We sell wiring kits for car amplifiers, and fitters want a tidy way to feed two amplifiers from one battery cable.
Please design a fused distribution block, sold with its two fuses and without cables.

1. Volume is 100,000 a year. Cost is €4.00 at most ex works, fuses included.
2. One 12 V positive feed supplies two branches of 60 A each, both at full load for long periods.
3. Each branch loses less than 100 mV from cable to cable at 60 A.
4. Feed cable: 4 to 2 AWG (21 to 34 mm², strands up to 8.5 mm across). Branch cables: 8 to 4 AWG (8.4 to 21 mm², strands up to 7 mm across). Jackets are up to 11.5 mm.
5. The feed can arrive from one end or from either side, as the car allows.
6. Stripped cables are connected with hand tools, without crimping or soldering. A fitter's hand puts 6 N·m on the feed connection and 4 N·m on a branch. Cables get tugged with 150 N (feed) and 100 N (branch).
7. Fuses are 60 A strip fuses to ISO 8820-5 SF30: tabs 42 x 11.5 x 0.6 mm, 5.5 mm holes 30 mm apart, housing 16.5 x 11.5 x 9 mm, 68 mV drop at 60 A.
8. A blown fuse can be seen with the block closed.
9. Size is 110 x 60 x 35 mm at most, and mass 180 g at most with fuses, for freight.
10. It sits flat on a metal panel with two holes 42 mm apart, for ST4.2 screws driven from the front.
11. It works in a dry car interior from -30 to 70 °C.
12. A tool laid across the closed block touches no live metal. Live metal stays 1.5 mm or more from the panel and from the other branch. Whatever carries live metal meets UL 94 V-0.
13. The maker is a moulding and casting shop. Its plastics tools open along one straight line only, and assembly is by hand with drivers and keys.

The designer's answer:

**What the numbers ask for**

The feed carries 2 x 60 = 120 A. Each fuse turns 60 A x 0.068 V = 4.1 W into heat, so about 8 W, or 10 W with metal and joints, must leave a small closed box. The fuse also uses 68 of the 100 mV allowed, which leaves 32 mV for metal and joints. The mechanical loads come from the fitter: 6 N·m on the feed clamp, 4 N·m on a branch clamp, and tugs of 150 and 100 N.

**Layout and the options weighed**

One metal block takes the feed and two take the branches. Each fuse bridges an 18 mm gap between the feed block's shelf and a branch block's shelf, and its 16.5 mm housing hangs in the gap.

| Choice | Taken | Alternative | Why it loses |
|---|---|---|---|
| Fuses | side by side, 92.5 mm base | in line, feed in the middle | 31 mm from fuse screw to end wall: 2 x (31 + 30) + 12 for the meeting tabs = 134 mm, over 110 |
| Feed | three bores meeting under one screw | a clamp for each direction | two more screws and tapped holes, for routes never used together |
| Blocks | cast aluminium | cast zinc | creeps when it stays hot, so a clamp works loose, and a loose clamp can start a fire |
| Blocks | cast aluminium | brass milled from bar | about 32 cm³ of bar, 270 g, costs near €1.90 at €7/kg before cutting; finished blocks of about 14 cm³ gain 5.8 g/cm³, taking 110 g to about 190 g |
| Housing | split through the cable axes | deep tray with round holes | five holes in upright walls need side cores, which the maker's plastics tools lack |

**Gripping bare strands**

A set screw crosses each bore and crushes the strands against the bore's floor. The bores are cast narrow and drilled straight, to 9.1 mm for the feed's 8.5 mm strands and 7.6 mm for the branches' 7 mm. Left as cast, with the 2 degrees of draft that aluminium wants, a feed bore of 9.5 mm at the mouth would narrow to 8.3 mm, too tight for the strands.

The feed screw is M10 x 1 with 4.4 mm of threaded wall above the bore. The branch screws are M8 x 1 with 5.2 mm. At 6 N·m the feed screw presses with about 6 / (0.2 x 0.01) = 3000 N. Counting half the thread's length as metal, that is 3000 / (3.14 x 9 x 4.4 / 2) = 48 MPa in shear. A branch screw comes to 2500 N and 44 MPa, and cast aluminium yields near 75 MPa. The tap drill leaves a flat about 0.2 mm above the bore's lowest line, and the threads stop 1.6 mm above that flat. The dog points are 2.5 and 2 mm long, so they reach the flat before the thread runs out, and only the cable stops them. Run home, a branch screw leaves an estimated 4 mm² open, against 8.4 mm² of copper in 8 AWG; this grip is still to be tested.

**Carrying current through aluminium**

At the shelf roots, after the holes are taken off, the feed block has about 125 mm² for 120 A and each branch block about 60 mm² for 60 A. Both run near 1 A/mm². Even over a block's full length of 35 mm that costs 0.06 Ω·mm²/m x 1 A/mm² x 0.035 m = 2 mV a block, so a better conductor would gain little.

Each fuse tab is pressed onto its shelf by an M5 screw with about 6 mm of thread in the aluminium. The shelves lean 15 degrees outward, which turns each fuse and its screws towards its own long side. That makes the branch blocks a mirrored pair with a die for each. Their fixing holes are off centre, so they can't be swapped.

**Holding the blocks against hand and cable**

The blocks stand 6 mm above the panel, on ribs and two pedestals. Cheeks rise up to 3 mm beside them with 0.2 mm of play and take the clamp torque. Their centres are 25 mm apart, so 6 N·m gives 6 / 0.025 = 240 N on a cheek and 4 N·m gives 160 N. The ribs carry this to the walls.

Tapping screws from below hold the blocks down: two for the feed block and one for each branch block. In a straight pull each feed screw bears with 75 N / (2.9 x 1.5 mm) = 17 MPa on the plastic, and a branch screw with 100 / 4.35 = 23 MPa.

**Live screw heads over a metal panel**

These screw heads are live. The pedestals are hollow and hold them 2.1 mm above the panel. A 2 mm silicone plug is pressed over each pair of heads, and the panel traps it, so the screws have no room to back out.

**Closing the box round the cables**

The base's rim lies in the plane of the cable axes. The base forms the lower half of each opening, open upward, and the cover forms the upper half, open downward, so both tools pull straight. The openings are 12.5 mm for the feed and 12 mm for the branches.

Two of the three feed openings stay unused, with live metal about 2 mm behind the base's outer face, within reach of a probing tool. A short there can burn someone, so the block is sold with silicone stoppers in its two side openings. A stopper's 9.7 mm stem is pressed 6 mm into the 9.1 mm bore, clear of the set screw, and its 12 mm head fills the opening. For a side feed, the fitter moves that side's stopper to the end.

The panel screws sit 21 mm from the centre line, so an 8 mm head reaches in to 17 mm. A straight wall at 18.75 mm would foul it, so the base is waisted to 16.25 mm there. The cover overhangs the heads, and the base is therefore mounted with the cover off.

The cover is clear, so the fuses can be read. Its ceiling leaves the feed screw 5.9 mm to stand above its block on a thick cable.

**Heat**

With both branches at 60 A for long, I estimate the blocks at 56 K above the air if the housing alone cools them: about 111 °C in air at 55 °C. At 70 °C the total would have to fall to 100 A. Held to the same 111 °C, full load at 70 °C leaves a rise of 111 - 70 = 41 K, at which the housing sheds 10 W x 41 / 56 = 7.3 W.

The other 2.7 W goes to the panel through four heat-conducting silicone pads of 3 W/m·K, as the plastic floor would hold back too much heat. Each fills an 8 x 10 mm opening in the floor and is squeezed from 6.5 to 6 mm between block and panel. Together they hold back 0.006 / (3 x 0.00032) = 6.3 K/W, and a 0.8 mm steel panel an estimated 4 K/W more, so at 41 K they can carry 41 / 10.3 = 4 W. The rise then settles near 10 / (10/56 + 1/10.3) = 36 K, or 106 °C in air at 70 °C, still to be tested. ABS softens near 100 °C, so both mouldings are polycarbonate, which softens near 140 °C; what the chosen grades bear for years is to be confirmed by their maker.

**Pieces and processes**

| Piece | Material | Process | What it asks of the shape |
|---|---|---|---|
| Base | PC V0 | injection moulding | 1 degree draft, walls 2.2 mm at the floor, bosses cored from below, four openings in the floor |
| Cover | PC, clear | injection moulding, polished tool | 1.6 mm hood, openings running out through the skirt |
| Feed block | aluminium | die casting with three slides; drilled, tapped, plated | bores cast narrow, then drilled straight; side cores seat in the end core and draw first |
| Branch blocks, 2 | aluminium | the same with one slide | bore cast narrow, then drilled straight |
| Plugs, 2 | silicone | die cutting | flat, even thickness |
| Pads, 4 | heat-conducting silicone | die cutting | flat, from 6.5 mm sheet |
| Stoppers, 2 | silicone | compression moulding | round, the tool opening along the axis |

At 100,000 a year these tools are spread thinly. Fuses, washers and all screws are bought.

**Order of assembly**

1. Set the three blocks in the base and drive four block screws from below.
2. Press in the two plugs and the four pads.
3. Start the three set screws and press in the two stoppers.
4. Lay in the fuses, then add washers and M5 screws.
5. Fit the cover and its four screws.

**Check against the brief**

1. Cost: not costed. Cast blocks, straight-pull tools, one feed screw and bought fasteners serve it; drilled bores, pads and stoppers add to it.
2. Two branches at 60 A for long: see 11.
3. Drop: to be tested. Fuse and aluminium take about 72 mV; the joints have the rest.
4. Cables: all sizes fit; grip on the thinnest to be tested.
5. Feed from three directions: met, one at a time.
6. Hand tools only: met, with 5 and 4 mm hexagon keys, and a cross-head driver for the cover. Torque and tugs: to be tested, including a sideways tug on a side feed.
7. Fuse: met, with screws 30 mm apart.
8. Blown fuse visible: met by the clear cover and the fuses' translucent housings.
9. Size: met, 96.2 x 51 x 30 mm of 110 x 60 x 35. Mass: met, about 110 g of 180.
10. Panel holes: met, 42 mm apart and 4.5 mm wide for ST4.2.
11. Full load up to 70 °C: to be tested. By estimate the pads hold the blocks to a rise of 36 K, or 106 °C, below where polycarbonate softens. The fuses are in doubt: usual practice loads a fuse for long to about 80% of its rating, here 48 A, and less when hot, so at 60 A they may open early. The buyer must be asked for a higher fuse rating or a smaller load; that the hot fuses carry this for long without opening is to be tested too. Down to -30 °C: not shown; tugs and screwed plastic have to be tried cold.
12. Tool laid across: met, live metal lies about 2 mm inside the openings. Distances: met, 2.1 mm to the panel and 3.4 mm between branches, against 1.5 mm. V-0: met by the base's grade; the bought fuses' housings are to be confirmed.
13. Straight-pull plastics tools and hand assembly: met.

Weak spots:
- A side feed has no end stop; the strip length sets its depth. Still open: that length must be worked out and given to the fitter.
- The stoppers guard the unused feed openings only if the fitter puts them back. This hazard stays open until a captive stopper or shutter is designed; neither is in the model yet.
- The clear cover is not a V-0 grade, and nothing seals. The brief asks for neither, as the cover carries no live metal and the car is dry inside.
- A 0 AWG feed needs a reducing pin of 7 mm at most.

Next, before release:

1. Cost the whole against €4.00.
2. Ask the buyer for a higher fuse rating or a smaller load.
3. Design the captive stopper or shutter, and work out the strip length for a side feed.
4. Run it on a metal panel for long at the agreed load in air at 70 °C, then check heat, fuses and grip.
5. Try tugs and screwed plastic at -30 °C.

design.py (build123d, millimetres) builds the pieces and their assembly, and ends with product, the parts list, where each made piece names the folder of its shop programs. Its other words: bodies: what moves as one, the first standing still; joins: how the copies of a body hold; joints: a tree, each at 0 in the pose drawn; after: joints that move first; holds_by: the pair that keeps a setting, or hand, or load; stops: copies that meet at the end of a range; order: each copy with the way it comes from, and how far; show: about six seconds of the product at work; stands: false if it is held, hung or bolted down; mounted: what a wall, door or bench holds; comes_out: pulls right out; yearly: how many are made in a year; spec: the ratings, loads, sizes and flows of such a product; tools: tool points with their payload.

FILE: design.py
"""Two-way fused distribution block for car audio: one 12 V feed, two 60 A branches."""
from math import radians, tan

from build123d import *


DRAFT = 1
SHUT_DRAFT = 3
BOTTOM = (Align.CENTER, Align.CENTER, Align.MIN)
TOP = (Align.CENTER, Align.CENTER, Align.MAX)
NEAR, FAR = SIDES = (-1, 1)

# Base; the cables' axes lie in the plane of its rim
BASE_L, BASE_W, BASE_H, BASE_R = 92.5, 37.5, 13.5, 3.5
BASE_WALL, FLOOR, FLOOR_R = 2.2, 2, 0.6
BOSS_XS, BOSS_Y, BOSS_R, BOSS_INNER_R = (-16.5, 31), 18, 4, 3
BOSSES = [(x, side * BOSS_Y) for side in SIDES for x in BOSS_XS]
BOSS_PILOT_D, BOSS_PILOT_DEPTH, BOSS_CORE_D, BOSS_CORE_DEPTH = 2.2, 8.5, 3.2, 3.5
WAIST_Y, WAIST_R = 28.25, 12
EAR_Y, EAR_D, EAR_H, MOUNT_PITCH, MOUNT_D = 18.5, 14, 2.5, 42, 4.5  # for ST4.2 pan heads, driven with the cover off
RIB_XS, RIB_T, RIB_H, BARRIER_T = (-38, -11, 11, 38), 1.4, 7, 1.6
CHEEK_XS, CHEEK_L = (-37, -12, 12, 37), 4
PEDESTAL_W, PEDESTAL_T, PEDESTAL_RECESS_W, PEDESTAL_RECESS_R = 10, 1.5, 6.6, 3
PLUG_T, PLUG_SQUEEZE = 2, 0.3  # a plug fills the gap between the live screw heads and the panel
HEAT_PAD_X, HEAT_PAD_L, HEAT_PAD_W = 32.65, 8, 10  # openings in the floor, between the outer ribs and the pedestals
STOPPER_D, STOPPER_HEAD_L, STOPPER_STEM_L = 12, 3.4, 6  # the stem ends clear of the set screw in all three feed bores
PLAY = 0.2

# Cover; skirt and flange follow the outline of the base's foot, so far outside it
COVER_H, COVER_WALL = 16.5, 1.6
HOOD_L, HOOD_W, HOOD_R, HOOD_EDGE = 86, 31.5, 1.5, 1
SKIRT_IN, SKIRT_OUT, SKIRT_DROP, SKIRT_RISE, SKIRT_EDGE = 0.05, 1.85, 3.5, 1.3, 0.7
FLANGE_OUT, FLANGE_H, FLANGE_EDGE = 0.4, 3, 0.7
RECESS_R, RECESS_WALL = 3.1, 1.3
IN_MOUTH_R, OUT_MOUTH_R = 6.25, 6  # the outputs pass a 4 AWG jacket of 11.5
IN_ARCH_R, OUT_ARCH_R, ARCH_L, ARCH_EDGE = 9.25, 8.25, 3, 1.5
FLARE = 25  # the hood widens at its foot, clear of the fuses
COVER_HOLE_D = 2.9
COUNTERBORE_D, COUNTERBORE_DEPTH = 5.3, 0.8
EJECTOR_XS, EJECTOR_Y, EJECTOR_D, EJECTOR_DEPTH = (-42, -12, 25, 42), 17, 2.5, 0.1

# Terminal blocks
BLOCK_Z = 6
IN_X, IN_L, IN_W, IN_H, IN_EDGE = -32, 17.5, 26.5, 16.5, 1
IN_COLLAR_D, IN_BORE_D = 14, 9.1  # pillar terminal for 4 to 2 AWG; 0 AWG needs a 7 mm reducing pin
OUT_X, OUT_Y, OUT_L, OUT_W, OUT_H, OUT_EDGE = 31.5, 7.5, 18.5, 11.5, 16, 0.7
OUT_COLLAR_D, OUT_BORE_D = 10.8, 7.6  # pillar terminal for 8 to 4 AWG
BORE_PAST, SIDE_BORE_SHORT = 6, 1.25  # lengthwise bores end past the set screw's axis, side bores short of it
IN_ANVIL_Z, OUT_ANVIL_Z = 3.2, 3.9  # the tap drill stops just above the bore's floor, which runs on under the screw
TAP_CLEAR = 1.6  # from the anvil up to the thread's end
PAD_L, PAD_W, PAD_H = 15, 9, 0.5
COLLAR_BACK, COLLAR_L = 2.4, 5  # from the outside of the base to a collar's face, and from there into the block
MOUTH_CHAMFER, ROOT_R = 1, 0.8
POCKET_X, POCKET_L, POCKET_W, POCKET_H = 14, 12, 3.6, 5
FIXING_X, FIXING_Y = 23, 6  # off the outputs' centres, so that the two can't be swapped
FIXING_PILOT_D, FIXING_DEPTH, FIXING_LEAD, FIXING_HOLE_D = 2.5, 5.6, 0.3, 3.1
BORE_Z = BASE_H - BLOCK_Z
IN_AT = Pos(IN_X, 0, BLOCK_Z)
OUT_AT = {side: Pos(OUT_X, side * OUT_Y, BLOCK_Z) for side in SIDES}
PEDESTALS = [Pos(end * FIXING_X, 0) for end in (-1, 1)]
HEAT_PADS = [Pos(end * HEAT_PAD_X, side * OUT_Y) for end in (-1, 1) for side in SIDES]
FIXINGS = [Location((0, side * FIXING_Y, BLOCK_Z - PEDESTAL_T), (180, 0, 0)) for side in SIDES]  # in a pedestal

# Fuse seats: strip holder 30 (ISO 8820-5 SF30) with M5 screws in place of studs; each leans outward
FUSE_PITCH, SHELF_GAP, SHELF_H = 30, 18, 8
SEAT_Y, SEAT_Z, LEAN = 7.25, 12.4, 15
SEAT = {side: Location((0, side * SEAT_Y, SEAT_Z), (-side * LEAN, 0, 0)) for side in SIDES}
IN_STUDS = [IN_AT.inverse() * SEAT[side] * Pos(-FUSE_PITCH / 2, 0) for side in SIDES]
OUT_STUD = {side: OUT_AT[side].inverse() * SEAT[side] * Pos(FUSE_PITCH / 2, 0) for side in SIDES}

# Fuse, bought finished: strip fuse 30 (mini-ANL, ISO 8820-5 SF30), 60 A, 68 mV; it opens within 1 h at 90 A, 30 s at 120 A, 3 s at 180 A
STRIP_L, FUSE_W, STRIP_T, STRIP_R, STRIP_HOLE_D = 42, 11.5, 0.6, 2, 5.5
LINK_SPAN, LINK_W, LINK_BOW = 8.5, 1.3, 0.6  # the link's outline only: its alloy and time lag are the fuse maker's
SHELL_L, SHELL_H, SHELL_WALL, SHELL_R = 16.5, 2.5, 1.2, 0.5  # heights from the middle of the strip
HUMP_FOOT, HUMP_TOP, HUMP_W, HUMP_H = 10.5, 7, 10, 4.5

# Screws: thread, pitch, length, key and point
# The set screws' dog points reach the anvil before their threads run out, so only the cable stops them
IN_SET_D, IN_SET_PITCH, IN_SET_L, IN_SET_KEY, IN_DOG_D, IN_DOG_L = 10, 1, 12, 5, 7, 2.5
OUT_SET_D, OUT_SET_PITCH, OUT_SET_L, OUT_SET_KEY, OUT_DOG_D, OUT_DOG_L = 8, 1, 12, 4, 5.5, 2
IN_TAP_DRILL, OUT_TAP_DRILL = IN_SET_D - IN_SET_PITCH, OUT_SET_D - OUT_SET_PITCH
SET_TOP, SET_CHAMFER = 22, 0.6
FUSE_SCREW_D, FUSE_SCREW_PITCH, FUSE_SCREW_L, FUSE_SCREW_KEY = 5, 0.8, 8, 3
FUSE_HEAD_D, FUSE_HEAD_H, FUSE_HEAD_RIM, FUSE_HEAD_CROWN = 8, 3.2, 0.8, 4
WASHER_D, WASHER_BORE, WASHER_T = 9, 5.3, 0.6
COVER_SCREW_D, COVER_SCREW_PITCH, COVER_SCREW_L = 2.5, 1.125, 10
BLOCK_SCREW_D, BLOCK_SCREW_L = 2.9, 6.5


def mouth(x, y, z, inward):
    """The plane of a cable entry: its normal points the way the cable goes in, its y up."""
    return Plane((x, y, z), x_dir=Vector(0, 0, 1).cross(Vector(inward)), z_dir=inward)


IN_MOUTHS = [mouth(COLLAR_BACK - BASE_L / 2 - IN_X, 0, BORE_Z, (1, 0, 0)),
             *[mouth(0, side * (BASE_W / 2 - COLLAR_BACK), BORE_Z, (0, -side, 0)) for side in SIDES]]
OUT_MOUTH = mouth(BASE_L / 2 - COLLAR_BACK - OUT_X, 0, BORE_Z, (-1, 0, 0))


def entries(z):
    """The five cable entries on the outside of the housing, each with the radii of its mouth and its arch."""
    return [(mouth(-BASE_L / 2, 0, z, (1, 0, 0)), IN_MOUTH_R, IN_ARCH_R),
            *[(mouth(IN_X, side * BASE_W / 2, z, (0, -side, 0)), IN_MOUTH_R, IN_ARCH_R) for side in SIDES],
            *[(mouth(BASE_L / 2, side * OUT_Y, z, (-1, 0, 0)), OUT_MOUTH_R, OUT_ARCH_R) for side in SIDES]]


def outline(grow=0, bosses=True):
    """The plan of the housing, with its waist and its four bosses."""
    with BuildSketch() as plan:
        RectangleRounded(BASE_L + 2 * grow, BASE_W + 2 * grow, BASE_R + grow)
        with GridLocations(0, 2 * WAIST_Y, 1, 2):
            Circle(WAIST_R - grow, mode=Mode.SUBTRACT)
        with Locations(*BOSSES):
            if bosses:
                Circle(BOSS_R + grow)
            else:
                Circle(BOSS_INNER_R, mode=Mode.SUBTRACT)
    return plan.sketch


def drafted(sketch, z0, z1, angle=DRAFT):
    """A prism from z0 to z1 that has the sketch's size at z0 and narrows toward z1."""
    foot = Plane((0, 0, z0), z_dir=(0, 0, z1 - z0))
    with BuildPart() as prism:
        with BuildSketch(Plane.XY.offset(z0)):
            add(sketch)
        extrude(amount=z1 - z0)
        draft(prism.faces().filter_by(Plane.XY, reverse=True), foot, angle)
    return prism.part


def rounded(part, radius):
    """The part with its top edges rounded."""
    return part.fillet(radius, part.faces().sort_by(Axis.Z)[-1].edges())


def plate(length, width, radius, x=0):
    with BuildSketch() as plan:
        with Locations((x, 0)):
            RectangleRounded(length, width, radius)
    return plan.sketch


def disc(diameter):
    with BuildSketch() as plan:
        Circle(diameter / 2)
    return plan.sketch


def pedestal_recess(grow=0):
    width = PEDESTAL_RECESS_W + 2 * grow
    return plate(width, 2 * FIXING_Y + width, PEDESTAL_RECESS_R + grow)


def make_base():
    with BuildPart() as room:
        add(drafted(outline(-BASE_WALL, bosses=False), FLOOR, BASE_H, -DRAFT))
        fillet(room.edges().group_by(Axis.Z)[0], FLOOR_R)
    barrier_l = (BASE_L - BASE_WALL - SHELF_GAP) / 2
    with BuildPart() as ribs:  # ribs carry the blocks, and their cheeks take the set screws' torque
        for x in RIB_XS:
            add(drafted(plate(RIB_T, BASE_W - BASE_WALL, 0.3, x), FLOOR, FLOOR + RIB_H, DRAFT / 2))
        for x in CHEEK_XS:
            with GridLocations(0, IN_W + RIB_T + PLAY, 1, 2):
                add(drafted(plate(CHEEK_L, RIB_T + PLAY, 0.3, x), FLOOR, FLOOR + RIB_H, DRAFT / 2))
            if x > 0:
                add(drafted(plate(CHEEK_L, 2 * OUT_Y - OUT_W, 0.3, x), FLOOR, FLOOR + RIB_H, DRAFT / 2))
        with Locations(Location((IN_X, 0, BASE_H), (90, 0, 0))):  # room for the side collars
            Cylinder(IN_COLLAR_D / 2 + 2 * PLAY, BASE_W, mode=Mode.SUBTRACT)
        for x, y, width in ((-BASE_L / 4, 0, IN_W), (BASE_L / 4, -OUT_Y, OUT_W), (BASE_L / 4, OUT_Y, OUT_W)):
            with Locations((x, y)):
                add(drafted(plate(BASE_L / 2, width + 2 * PLAY, 1), BLOCK_Z, BASE_H, -DRAFT), mode=Mode.SUBTRACT)
    with BuildPart() as base:
        add(drafted(outline(), 0, BASE_H))
        with GridLocations(0, 2 * EAR_Y, 1, 2):  # mounting ears
            add(drafted(disc(EAR_D), 0, EAR_H))
        with GridLocations(0, MOUNT_PITCH, 1, 2):
            Cylinder(MOUNT_D / 2, EAR_H, align=BOTTOM, mode=Mode.SUBTRACT)
        add(room.part, mode=Mode.SUBTRACT)
        for plane, radius, _ in entries(BASE_H):  # cable saddles
            with Locations(plane):
                Cylinder(radius, 3 * BASE_WALL, mode=Mode.SUBTRACT)
        add(ribs.part)
        add(drafted(plate(barrier_l, BARRIER_T, 0.5, (SHELF_GAP + barrier_l) / 2), FLOOR, SEAT_Z))  # between the outputs
        with Locations(*PEDESTALS):  # hollow pedestals keep the live screw heads off the panel
            add(drafted(plate(PEDESTAL_W, 2 * FIXING_Y + PEDESTAL_W, 4.5), FLOOR, BLOCK_Z))
            add(drafted(pedestal_recess(), 0, BLOCK_Z - PEDESTAL_T), mode=Mode.SUBTRACT)
        with Locations((0, 0, BLOCK_Z)), GridLocations(2 * FIXING_X, 2 * FIXING_Y, 2, 2):
            Hole(FIXING_HOLE_D / 2, PEDESTAL_T)
        with Locations(*HEAT_PADS):  # openings through which the heat pads reach the panel
            add(drafted(plate(HEAT_PAD_L, HEAT_PAD_W, 1), 0, 2 * FLOOR), mode=Mode.SUBTRACT)
        with Locations(*BOSSES):
            add(drafted(disc(BOSS_PILOT_D), BASE_H, BASE_H - BOSS_PILOT_DEPTH, 0.6), mode=Mode.SUBTRACT)
            add(drafted(disc(BOSS_CORE_D), 0, BOSS_CORE_DEPTH), mode=Mode.SUBTRACT)
    return base.part


def make_insulating_plug():
    """Pressed into a pedestal and trapped there by the panel, it covers two block screws and keeps them from backing out."""
    with BuildPart() as plug:
        extrude(pedestal_recess(PLUG_SQUEEZE), PLUG_T)
    return plug.part


def make_heat_pad():
    """Pressed into the base's floor, it carries heat from a block to the panel. Its height is as squeezed between them."""
    with BuildPart() as pad:
        extrude(plate(HEAT_PAD_L + 2 * PLUG_SQUEEZE, HEAT_PAD_W + 2 * PLUG_SQUEEZE, 1 + PLUG_SQUEEZE), BLOCK_Z)
    return pad.part


def make_stopper():
    """Pressed into an unused feed bore, it fills the opening in the housing. Its origin lies on the collar's face."""
    with BuildPart() as stopper:
        Cylinder(STOPPER_D / 2, STOPPER_HEAD_L, align=TOP)
        Cylinder(IN_BORE_D / 2 + PLUG_SQUEEZE, STOPPER_STEM_L, align=BOTTOM)
        chamfer(stopper.edges().sort_by(Axis.Z)[-1], MOUTH_CHAMFER)
    return stopper.part


def hood_plan(wall=0, recess_wall=0):
    """The plan of the hood at the flange, recessed beside each screw."""
    with BuildSketch() as plan:
        RectangleRounded(HOOD_L - 2 * wall, HOOD_W - 2 * wall, HOOD_R - wall / 4)
        with Locations(*BOSSES):
            Circle(RECESS_R + recess_wall, mode=Mode.SUBTRACT)
        fillet(plan.vertices().filter_by(lambda v: any(abs(v.X - x) < 2 * RECESS_R for x in BOSS_XS)), HOOD_R)
    return plan.sketch


def arches(wall=0):
    """Half barrels over the cable entries."""
    barrels = []
    for plane, _, radius in entries(0):
        with BuildPart() as barrel:
            with Locations(plane):
                Cylinder(radius - wall, 2 * (ARCH_L + COVER_WALL + wall))
            add(drafted(plate(BASE_L - 2 * wall, BASE_W - 2 * wall, 1), 0, COVER_H), mode=Mode.INTERSECT)
            front = barrel.faces().sort_by(Axis(plane.origin, plane.z_dir))[0]
            fillet(front.edges().filter_by(GeomType.LINE, reverse=True), ARCH_EDGE - 0.75 * wall)
        barrels.append(barrel.part)
    return barrels


def doorways(reach):
    """The cable openings of the cover: round above, open downward through the skirt."""
    with BuildPart() as ways:
        for plane, radius, _ in entries(0):
            shoulder = Vector(radius, 0).rotate(Axis.Z, SHUT_DRAFT)
            foot = shoulder.X + (shoulder.Y + SKIRT_DROP) * tan(radians(SHUT_DRAFT))
            with BuildSketch(plane.offset(BASE_WALL)):
                with BuildLine():
                    Polyline(shoulder, (foot, -SKIRT_DROP), (-foot, -SKIRT_DROP), (-shoulder.X, shoulder.Y))
                    ThreePointArc(shoulder, (0, radius), (-shoulder.X, shoulder.Y))
                make_face()
            extrude(amount=-BASE_WALL - reach, dir=plane.z_dir)
    return ways.part


def cover_outside():
    with BuildPart() as outside:
        add(rounded(drafted(outline(SKIRT_OUT), -SKIRT_DROP, SKIRT_RISE), SKIRT_EDGE))
        add(rounded(drafted(outline(FLANGE_OUT), SKIRT_RISE, FLANGE_H), FLANGE_EDGE))
        add(rounded(drafted(hood_plan(), FLANGE_H, COVER_H), HOOD_EDGE))
        add(arches())
        with Locations((0, 0, FLANGE_H)), Locations(*BOSSES):
            CounterBoreHole(COVER_HOLE_D / 2, COUNTERBORE_D / 2, COUNTERBORE_DEPTH, FLANGE_H)
    return outside.part


def cover_room():
    flare_in = COVER_WALL - FLANGE_H * tan(radians(FLARE))
    with BuildPart() as room:
        add(drafted(plate(HOOD_L - 2 * flare_in, HOOD_W - 2 * flare_in, 2 * HOOD_R), 0, FLANGE_H + 1, FLARE))
        with Locations(*BOSSES):
            Cone(RECESS_R + COVER_WALL, RECESS_R + 2 * COVER_WALL, COVER_H, align=BOTTOM, mode=Mode.SUBTRACT)
        add(drafted(outline(SKIRT_IN), -SKIRT_DROP, 0))
        add(rounded(drafted(hood_plan(COVER_WALL, RECESS_WALL), 0, COVER_H - COVER_WALL), HOOD_EDGE / 2))
        add(arches(COVER_WALL))
        with Locations(*[(x, side * EJECTOR_Y) for x in EJECTOR_XS for side in SIDES]):  # ejector marks under the flange
            Cylinder(EJECTOR_D / 2, EJECTOR_DEPTH, align=BOTTOM)
    return room.part


def make_cover():
    """Its origin lies on the face that seats on the base's rim."""
    with BuildPart() as cover:
        add(cover_outside())
        add(cover_room(), mode=Mode.SUBTRACT)
        add(doorways(2 * SKIRT_OUT), mode=Mode.SUBTRACT)
    return cover.part


def reach(plane):
    """From a collar's face to the set screw's axis."""
    return -plane.origin.dot(plane.z_dir)


def cable_bore(plane, diameter):
    """A cable bore, cast narrow and drilled straight, with its chamfered mouth. A lengthwise one is blind; a side bore opens into it."""
    blind = plane.z_dir.Y == 0
    radius, depth = diameter / 2, reach(plane) + (BORE_PAST if blind else -SIDE_BORE_SHORT)
    with BuildPart() as bore:
        with BuildSketch(Plane.XZ) as profile:
            Polygon((0, 0), (radius + MOUTH_CHAMFER, 0), (radius, MOUTH_CHAMFER),
                    (radius, depth), (0, depth), align=None)
            if blind:
                fillet(profile.vertices().sort_by_distance((radius, depth, 0))[0], ROOT_R)
        revolve()
    return plane.location * bore.part


def collar(plane, diameter):
    with BuildPart() as neck:
        with Locations(plane):
            Cone(diameter / 2, diameter / 2 + COLLAR_L * tan(radians(DRAFT)), COLLAR_L, align=BOTTOM)
    return neck.part


def fixing_pilot():
    """The drilled hole, with its lead-in, in which a block screw forms its thread."""
    with BuildPart() as pilot:
        Cylinder(FIXING_PILOT_D / 2, FIXING_DEPTH, align=BOTTOM)
        Cone(FIXING_PILOT_D / 2 + FIXING_LEAD, FIXING_PILOT_D / 2 - FIXING_LEAD, 2 * FIXING_LEAD, align=BOTTOM)
    return pilot.part


def stepped(length, width, height, edge, shelf_end, seats):
    """A block's tall body and its low shelf, which reaches to x = shelf_end and carries the fuse seats."""
    way = shelf_end / abs(shelf_end)
    with BuildPart() as step:
        add(drafted(plate(abs(shelf_end), 2 * width, 1, (shelf_end + way * length) / 2), 0, 2 * height, -DRAFT))
        with BuildPart(mode=Mode.SUBTRACT):
            Box(BASE_L, 3 * width, 2 * SHELF_H)
            for seat in seats:
                split(bisect_by=Plane(seat), keep=Keep.BOTTOM)
        wall = step.faces().sort_by_distance((0, 0, height))[0]
        fillet(wall.edges().filter_by_position(Axis.Z, 0, SHELF_H + 1), ROOT_R)
    with BuildPart() as block:
        add(drafted(plate(length / 2 + abs(shelf_end), width, edge + ROOT_R, shelf_end / 2 - way * length / 4), 0, height))
        add(step.part, mode=Mode.SUBTRACT)
        wall = block.faces().sort_by_distance((way * length / 2, 0, (SHELF_H + height) / 2))[0]
        uprights = wall.edges().sort_by(Axis.Y)
        ridge = block.faces().sort_by_distance((shelf_end, 0, SHELF_H / 2))[0].edges().sort_by(Axis.Z)[-1]
        fillet([uprights[0], uprights[-1], ridge, *block.faces().sort_by(Axis.Z)[-1].edges()], edge)
    return block.part


def input_casting():
    """Its origin lies on the underside, under the set screw."""
    with BuildPart() as casting:
        add(stepped(IN_L, IN_W, IN_H, IN_EDGE, -SHELF_GAP / 2 - IN_X, IN_STUDS))
        add([collar(plane, IN_COLLAR_D) for plane in IN_MOUTHS])
        for plane in IN_MOUTHS:
            add(cable_bore(plane, IN_BORE_D), mode=Mode.SUBTRACT)
        add(rounded(drafted(plate(POCKET_L, POCKET_W, 1.5, POCKET_X), 0, POCKET_H, SHUT_DRAFT), 0.8), mode=Mode.SUBTRACT)
        with Locations(*[(-FIXING_X - IN_X, side * FIXING_Y) for side in SIDES]):
            add(fixing_pilot(), mode=Mode.SUBTRACT)
    return casting.part


def output_casting(side):
    """Its origin lies on the underside, under the set screw."""
    with BuildPart() as casting:
        add(stepped(OUT_L, OUT_W, OUT_H, OUT_EDGE, SHELF_GAP / 2 - OUT_X, [OUT_STUD[side]]))
        add(drafted(plate(PAD_L, PAD_W, 0.5), OUT_H, OUT_H + PAD_H, 10))
        add(collar(OUT_MOUTH, OUT_COLLAR_D))
        add(cable_bore(OUT_MOUTH, OUT_BORE_D), mode=Mode.SUBTRACT)
        with Locations((FIXING_X - OUT_X, side * (FIXING_Y - OUT_Y))):
            add(fixing_pilot(), mode=Mode.SUBTRACT)
    return casting.part


def tapped(casting, thread, tap_drill, anvil_z, studs):
    """A casting with its threads for the set screw and the fuse screws."""
    with BuildPart() as block:
        add(casting)
        for diameter, z in ((thread, anvil_z + TAP_CLEAR), (tap_drill, anvil_z)):
            with Locations((0, 0, z)):
                Cylinder(diameter / 2, IN_H, align=BOTTOM, mode=Mode.SUBTRACT)
        with Locations(*studs):
            Hole(FUSE_SCREW_D / 2)
    return block.part


def make_input_block():
    return tapped(input_casting(), IN_SET_D, IN_TAP_DRILL, IN_ANVIL_Z, IN_STUDS)


def make_near_output_block():
    return tapped(output_casting(NEAR), OUT_SET_D, OUT_TAP_DRILL, OUT_ANVIL_Z, [OUT_STUD[NEAR]])


def make_far_output_block():
    return tapped(output_casting(FAR), OUT_SET_D, OUT_TAP_DRILL, OUT_ANVIL_Z, [OUT_STUD[FAR]])


def make_fuse_strip():
    """The bought fuse's two tabs and its arched melting link."""
    with BuildPart() as strip:
        with BuildSketch():
            RectangleRounded(STRIP_L, FUSE_W, STRIP_R)
            with GridLocations(FUSE_PITCH, 0, 2, 1):
                Circle(STRIP_HOLE_D / 2, mode=Mode.SUBTRACT)
            Rectangle(LINK_SPAN, FUSE_W, mode=Mode.SUBTRACT)
            SlotArc(Edge.make_three_point_arc((-LINK_SPAN / 2, -LINK_BOW), (0, 0), (LINK_SPAN / 2, -LINK_BOW)), LINK_W)
        extrude(amount=STRIP_T)
    return strip.part


def make_fuse_shell():
    """The bought fuse's housing, closed round its strip."""
    strip, middle = make_fuse_strip(), Plane.XY.offset(STRIP_T / 2)
    with BuildPart() as shell:
        with BuildSketch(middle):
            RectangleRounded(SHELL_L, FUSE_W, SHELL_R)
        extrude(amount=SHELL_H)
        with BuildSketch(middle.offset(SHELL_H)):
            Rectangle(HUMP_FOOT, FUSE_W)
        with BuildSketch(middle.offset(HUMP_H)):
            Rectangle(HUMP_TOP, HUMP_W)
        loft(ruled=True)
        mirror(about=middle)
        with Locations(middle):  # arc chamber
            Box(HUMP_TOP, HUMP_W - SHELL_WALL, 2 * (HUMP_H - SHELL_WALL), mode=Mode.SUBTRACT)
        add(strip, mode=Mode.SUBTRACT)
    return shell.part


def set_screw(diameter, length, key, dog_d, dog_l):
    """A socket set screw with the short dog point of ISO 4028, its edge rounded to spare the strands."""
    with BuildPart() as screw:
        Cylinder(diameter / 2, length - dog_l, align=TOP)
        chamfer(screw.edges().filter_by(GeomType.CIRCLE), SET_CHAMFER)
        Cylinder(dog_d / 2, length, align=TOP)
        fillet(screw.edges().sort_by(Axis.Z)[0], SET_CHAMFER / 2)
        with BuildSketch():
            RegularPolygon(key / 2, 6, major_radius=False)
        extrude(amount=-0.8 * key, mode=Mode.SUBTRACT)
    return screw.part


def tapping_screw(diameter, length):
    """A pan head with a cross recess, in the proportions of its thread."""
    head_h = 0.83 * diameter
    with BuildPart() as screw:
        with BuildSketch(Plane.XZ) as profile:
            Polygon((0, -length), (0.1 * diameter, -length), (diameter / 2, 0.8 * diameter - length), (diameter / 2, 0),
                    (0.95 * diameter, 0), (0.95 * diameter, head_h), (0, head_h), align=None)
            fillet(profile.vertices().sort_by_distance((diameter, head_h, 0))[0], 0.35 * diameter)
        revolve()
        with BuildSketch(Plane.XZ, Plane.YZ):
            Polygon((-0.2 * diameter, head_h / 4), (0.2 * diameter, head_h / 4), (0.6 * diameter, head_h), (-0.6 * diameter, head_h), align=None)
        extrude(amount=0.14 * diameter, both=True, mode=Mode.SUBTRACT)
    return screw.part


def make_input_set_screw():
    return set_screw(IN_SET_D, IN_SET_L, IN_SET_KEY, IN_DOG_D, IN_DOG_L)


def make_output_set_screw():
    return set_screw(OUT_SET_D, OUT_SET_L, OUT_SET_KEY, OUT_DOG_D, OUT_DOG_L)


def make_cover_screw():
    return tapping_screw(COVER_SCREW_D, COVER_SCREW_L)


def make_block_screw():
    return tapping_screw(BLOCK_SCREW_D, BLOCK_SCREW_L)


def make_fuse_screw():
    rim, crown = (FUSE_HEAD_D / 2, FUSE_HEAD_RIM), (FUSE_HEAD_CROWN / 2, FUSE_HEAD_H)
    with BuildPart() as screw:
        with BuildSketch(Plane.XZ):
            with BuildLine():
                Polyline(crown, (0, FUSE_HEAD_H), (0, 0), (FUSE_HEAD_D / 2, 0), rim)
                RadiusArc(crown, rim, FUSE_HEAD_H)
            make_face()
        revolve()
        Cylinder(FUSE_SCREW_D / 2, FUSE_SCREW_L, align=TOP)
        chamfer(screw.edges().sort_by(Axis.Z)[0], 0.5)
        with BuildSketch(Plane.XY.offset(FUSE_HEAD_H)):
            RegularPolygon(FUSE_SCREW_KEY / 2, 6, major_radius=False)
        extrude(amount=-0.7 * FUSE_SCREW_KEY, mode=Mode.SUBTRACT)
    return screw.part


def make_fuse_washer():
    """A conical washer, pressed flat."""
    with BuildPart() as washer:
        Cylinder(WASHER_D / 2, WASHER_T, align=BOTTOM)
        Hole(WASHER_BORE / 2)
    return washer.part


if __name__ == "__main__":
    strip, shell, washer, fuse_screw = make_fuse_strip(), make_fuse_shell(), make_fuse_washer(), make_fuse_screw()
    output_set_screw, cover_screw, block_screw = make_output_set_screw(), make_cover_screw(), make_block_screw()
    tabs = [SEAT[side] * Pos(end * FUSE_PITCH / 2, 0, STRIP_T) for side in SIDES for end in (-1, 1)]
    plug, heat_pad, stopper = make_insulating_plug(), make_heat_pad(), make_stopper()
    assembly = Compound(children=[
        Location((0, 0, 0)) * make_base(),  # Base-1
        Location((0, 0, BASE_H)) * make_cover(),  # Cover-1
        IN_AT * make_input_block(),  # Input block-1
        OUT_AT[NEAR] * make_near_output_block(),  # Near output block-1
        OUT_AT[FAR] * make_far_output_block(),  # Far output block-1
        *[pedestal * place * block_screw for pedestal in PEDESTALS for place in FIXINGS],  # Block screw
        *[pedestal * plug for pedestal in PEDESTALS],  # Insulating plug
        *[place * heat_pad for place in HEAT_PADS],  # Heat pad
        *[IN_AT * plane.location * stopper for plane in IN_MOUTHS[1:]],  # Stopper
        Location((IN_X, 0, SET_TOP), (0, 0, 30)) * make_input_set_screw(),  # Input set screw-1
        *[Location((OUT_X, side * OUT_Y, SET_TOP)) * output_set_screw for side in SIDES],  # Output set screw
        *[SEAT[side] * strip for side in SIDES],  # Fuse strip
        *[SEAT[side] * shell for side in SIDES],  # Fuse shell
        *[tab * washer for tab in tabs],  # Fuse washer
        *[tab * Pos(0, 0, WASHER_T) * fuse_screw for tab in tabs],  # Fuse screw
        *[Location((x, y, BASE_H + FLANGE_H - COUNTERBORE_DEPTH)) * cover_screw for x, y in BOSSES],  # Cover screw
    ])


def copies(piece, *numbers):
    return [f"{piece}-{n}" for n in numbers]


def fuse_steps(side, n):
    """Fuse n is laid on its shelves and screwed down."""
    way, pair = list(Plane(SEAT[side]).z_dir), (2 * n - 1, 2 * n)
    fuse = [f"Fuse strip-{n}", f"Fuse shell-{n}"]
    return [{"put": put, "from": way, "travel": 25} for put in (fuse, copies("Fuse washer", *pair), copies("Fuse screw", *pair))]


def thread(diameter, pitch, length):
    return [{"male": True, "d": diameter, "pitch": pitch, "from": [0, 0, 0], "to": [0, 0, -length]}]


def screw_joint(name, x, y, pitch, down, up):
    return {"name": name, "type": "screw", "on": "base", "moves": name, "at": [x, y, BASE_H], "axis": UP,
            "pitch": pitch, "range": [360 * down / pitch, 360 * up / pitch], "comes_out": True}


def clamp(name, x, y, pitch, length, anvil_z):
    """With the cover off, a set screw runs from the anvil until it leaves the block."""
    return screw_joint(name, x, y, pitch, BLOCK_Z + anvil_z - SET_TOP + length, length + 1) | {"after": {"cover": COVER_LIFT}}


UP, DOWN = [0, 0, 1], [0, 0, -1]
FUSE = "mini-ANL strip fuse 60 A 32 V, 1 kA (ISO 8820-5 SF30)"
COVER_LIFT = 30
COVER_SCREWS = [screw_joint(f"cover screw {n}", x, y, COVER_SCREW_PITCH, 0, COVER_LIFT + 1) for n, (x, y) in enumerate(BOSSES, 1)]
UNSCREWED = {joint["name"]: joint["range"][1] for joint in COVER_SCREWS}
IN_CLEAR = 360 * (BASE_H + IN_BORE_D / 2 - SET_TOP + IN_SET_L) / IN_SET_PITCH  # turns the screw clear of the cable bore
OUT_CLEAR = 360 * (BASE_H + OUT_BORE_D / 2 - SET_TOP + OUT_SET_L) / OUT_SET_PITCH

product = {
    "name": "Car audio fuse distribution block",
    "yearly": 100000,
    "pieces": {  # "gold" is the look of a brass flash over bright nickel
        "Base": {"folder": "base", "material": "PC V0", "finish": "black plastic"},
        "Cover": {"folder": "cover", "material": "PC", "finish": "clear"},
        "Input block": {"folder": "input_block", "material": "aluminium", "finish": "gold"},
        "Near output block": {"folder": "near_output_block", "material": "aluminium", "finish": "gold"},
        "Far output block": {"folder": "far_output_block", "material": "aluminium", "finish": "gold"},
        "Insulating plug": {"folder": "insulating_plug", "material": "silicone", "finish": "black rubber"},
        "Heat pad": {"folder": "heat_pad", "material": "silicone", "finish": "black rubber"},
        "Stopper": {"folder": "stopper", "material": "silicone", "finish": "black rubber"},
        "Fuse strip": {"bought": FUSE, "material": "zinc", "finish": "gold"},
        "Fuse shell": {"bought": FUSE, "material": "PA6", "finish": "translucent #2a6aa5 plastic"},
        "Input set screw": {"bought": "set screw M10 x 1 x 12, short dog point, gold-coloured", "material": "alloy steel 42CrMo4", "finish": "gold",
                            "threads": thread(IN_SET_D, IN_SET_PITCH, IN_SET_L)},
        "Output set screw": {"bought": "set screw M8 x 1 x 12, short dog point, gold-coloured", "material": "alloy steel 42CrMo4", "finish": "gold",
                             "threads": thread(OUT_SET_D, OUT_SET_PITCH, OUT_SET_L)},
        "Fuse screw": {"bought": "hexagon socket round head screw M5 x 8, head 8, gold-coloured", "material": "bolt steel 23MnB4", "finish": "gold",
                       "threads": thread(FUSE_SCREW_D, FUSE_SCREW_PITCH, FUSE_SCREW_L)},
        "Fuse washer": {"bought": "conical lock washer M5, 5.3 x 9 x 0.6, gold-coloured", "material": "spring steel", "finish": "gold"},
        "Cover screw": {"bought": f"TAPPING {COVER_SCREW_D}x{COVER_SCREW_L}", "finish": "gold"},
        "Block screw": {"bought": f"TAPPING {BLOCK_SCREW_D}x{BLOCK_SCREW_L}", "finish": "zinc steel"},
    },
    "bodies": {"base": ["Base-1"], "cover": ["Cover-1"], "input clamp": ["Input set screw-1"],
               "near clamp": ["Output set screw-1"], "far clamp": ["Output set screw-2"],
               **{name: [f"Cover screw-{n}"] for n, name in enumerate(UNSCREWED, 1)}},
    "joins": [*[[soft, "Base-1", "press"] for soft in copies("Insulating plug", 1, 2) + copies("Heat pad", 1, 2, 3, 4)],
              *[[stopper, "Input block-1", "press"] for stopper in copies("Stopper", 1, 2)]],
    "joints": [
        *COVER_SCREWS,
        {"name": "cover", "type": "slide", "on": "base", "moves": "cover", "at": [0, 0, BASE_H], "axis": UP,
         "range": [0, COVER_LIFT], "comes_out": True, "after": UNSCREWED, "holds_by": "hand"},
        clamp("input clamp", IN_X, 0, IN_SET_PITCH, IN_SET_L, IN_ANVIL_Z),
        clamp("near clamp", OUT_X, -OUT_Y, OUT_SET_PITCH, OUT_SET_L, OUT_ANVIL_Z),
        clamp("far clamp", OUT_X, OUT_Y, OUT_SET_PITCH, OUT_SET_L, OUT_ANVIL_Z),
    ],
    "stops": [{"joint": "cover", "at": 0, "between": ["Cover-1", "Base-1"]}],
    "order": [
        {"put": ["Base-1"]},
        {"put": ["Input block-1", "Near output block-1", "Far output block-1"], "from": UP, "travel": 20},
        {"put": copies("Block screw", 1, 2, 3, 4), "from": DOWN, "travel": 15},
        {"put": copies("Insulating plug", 1, 2), "from": DOWN, "travel": 10},
        {"put": copies("Heat pad", 1, 2, 3, 4), "from": DOWN, "travel": 10},
        {"put": ["Input set screw-1", *copies("Output set screw", 1, 2)], "from": UP, "travel": 15},
        *[{"put": [f"Stopper-{n}"], "from": [0, side, 0], "travel": 15} for n, side in enumerate(SIDES, 1)],
        *fuse_steps(NEAR, 1),
        *fuse_steps(FAR, 2),
        {"put": ["Cover-1"], "from": UP, "travel": 25},
        {"put": copies("Cover screw", 1, 2, 3, 4), "from": UP, "travel": 25},
    ],
    "show": [
        {"move": UNSCREWED, "seconds": 1},
        {"move": {"cover": COVER_LIFT}, "seconds": 0.8},
        {"move": {"input clamp": IN_CLEAR, "near clamp": OUT_CLEAR, "far clamp": OUT_CLEAR}, "seconds": 1.4},
        {"move": {"input clamp": 0, "near clamp": 0, "far clamp": 0}, "seconds": 1.4},
        {"move": {"cover": 0}, "seconds": 0.8},
        {"move": dict.fromkeys(UNSCREWED, 0), "seconds": 1},
    ],
    "stands": False,
    "mounted": ["Base-1"],
    "spec": {
        "volts": 12, "amps": 60, "ka": 1, "watts_lost": 10,  # amps in each branch, watts in both; ka is the bought fuse's rating
        "size": [96, 51, 30], "grams": 110, "use": "car",
        "celsius": [-30, 70],
        "loads": [{"on": "Input block-1", "newtons": 150, "way": [-1, 0, 0], "at": [IN_X, 0, BASE_H]},  # a pull on the cables
                  {"on": "Near output block-1", "newtons": 100, "way": [1, 0, 0], "at": [OUT_X, -OUT_Y, BASE_H]},
                  {"joint": "input clamp", "newton_metres": 6}, {"joint": "near clamp", "newton_metres": 4}],  # a hand on the key
        "mates": [*[[strip, "strip fuse 30"] for strip in copies("Fuse strip", 1, 2)],
                  *[["Input block-1", "strip holder 30", SEAT[side].position, Plane(SEAT[side]).z_dir] for side in SIDES],
                  ["Base-1", f"holes {MOUNT_PITCH}"]],
        "swap": {"pull": Plane(SEAT[NEAR]).z_dir, "grip": "Fuse shell-1", "live": False, "tools": True},
    },
}
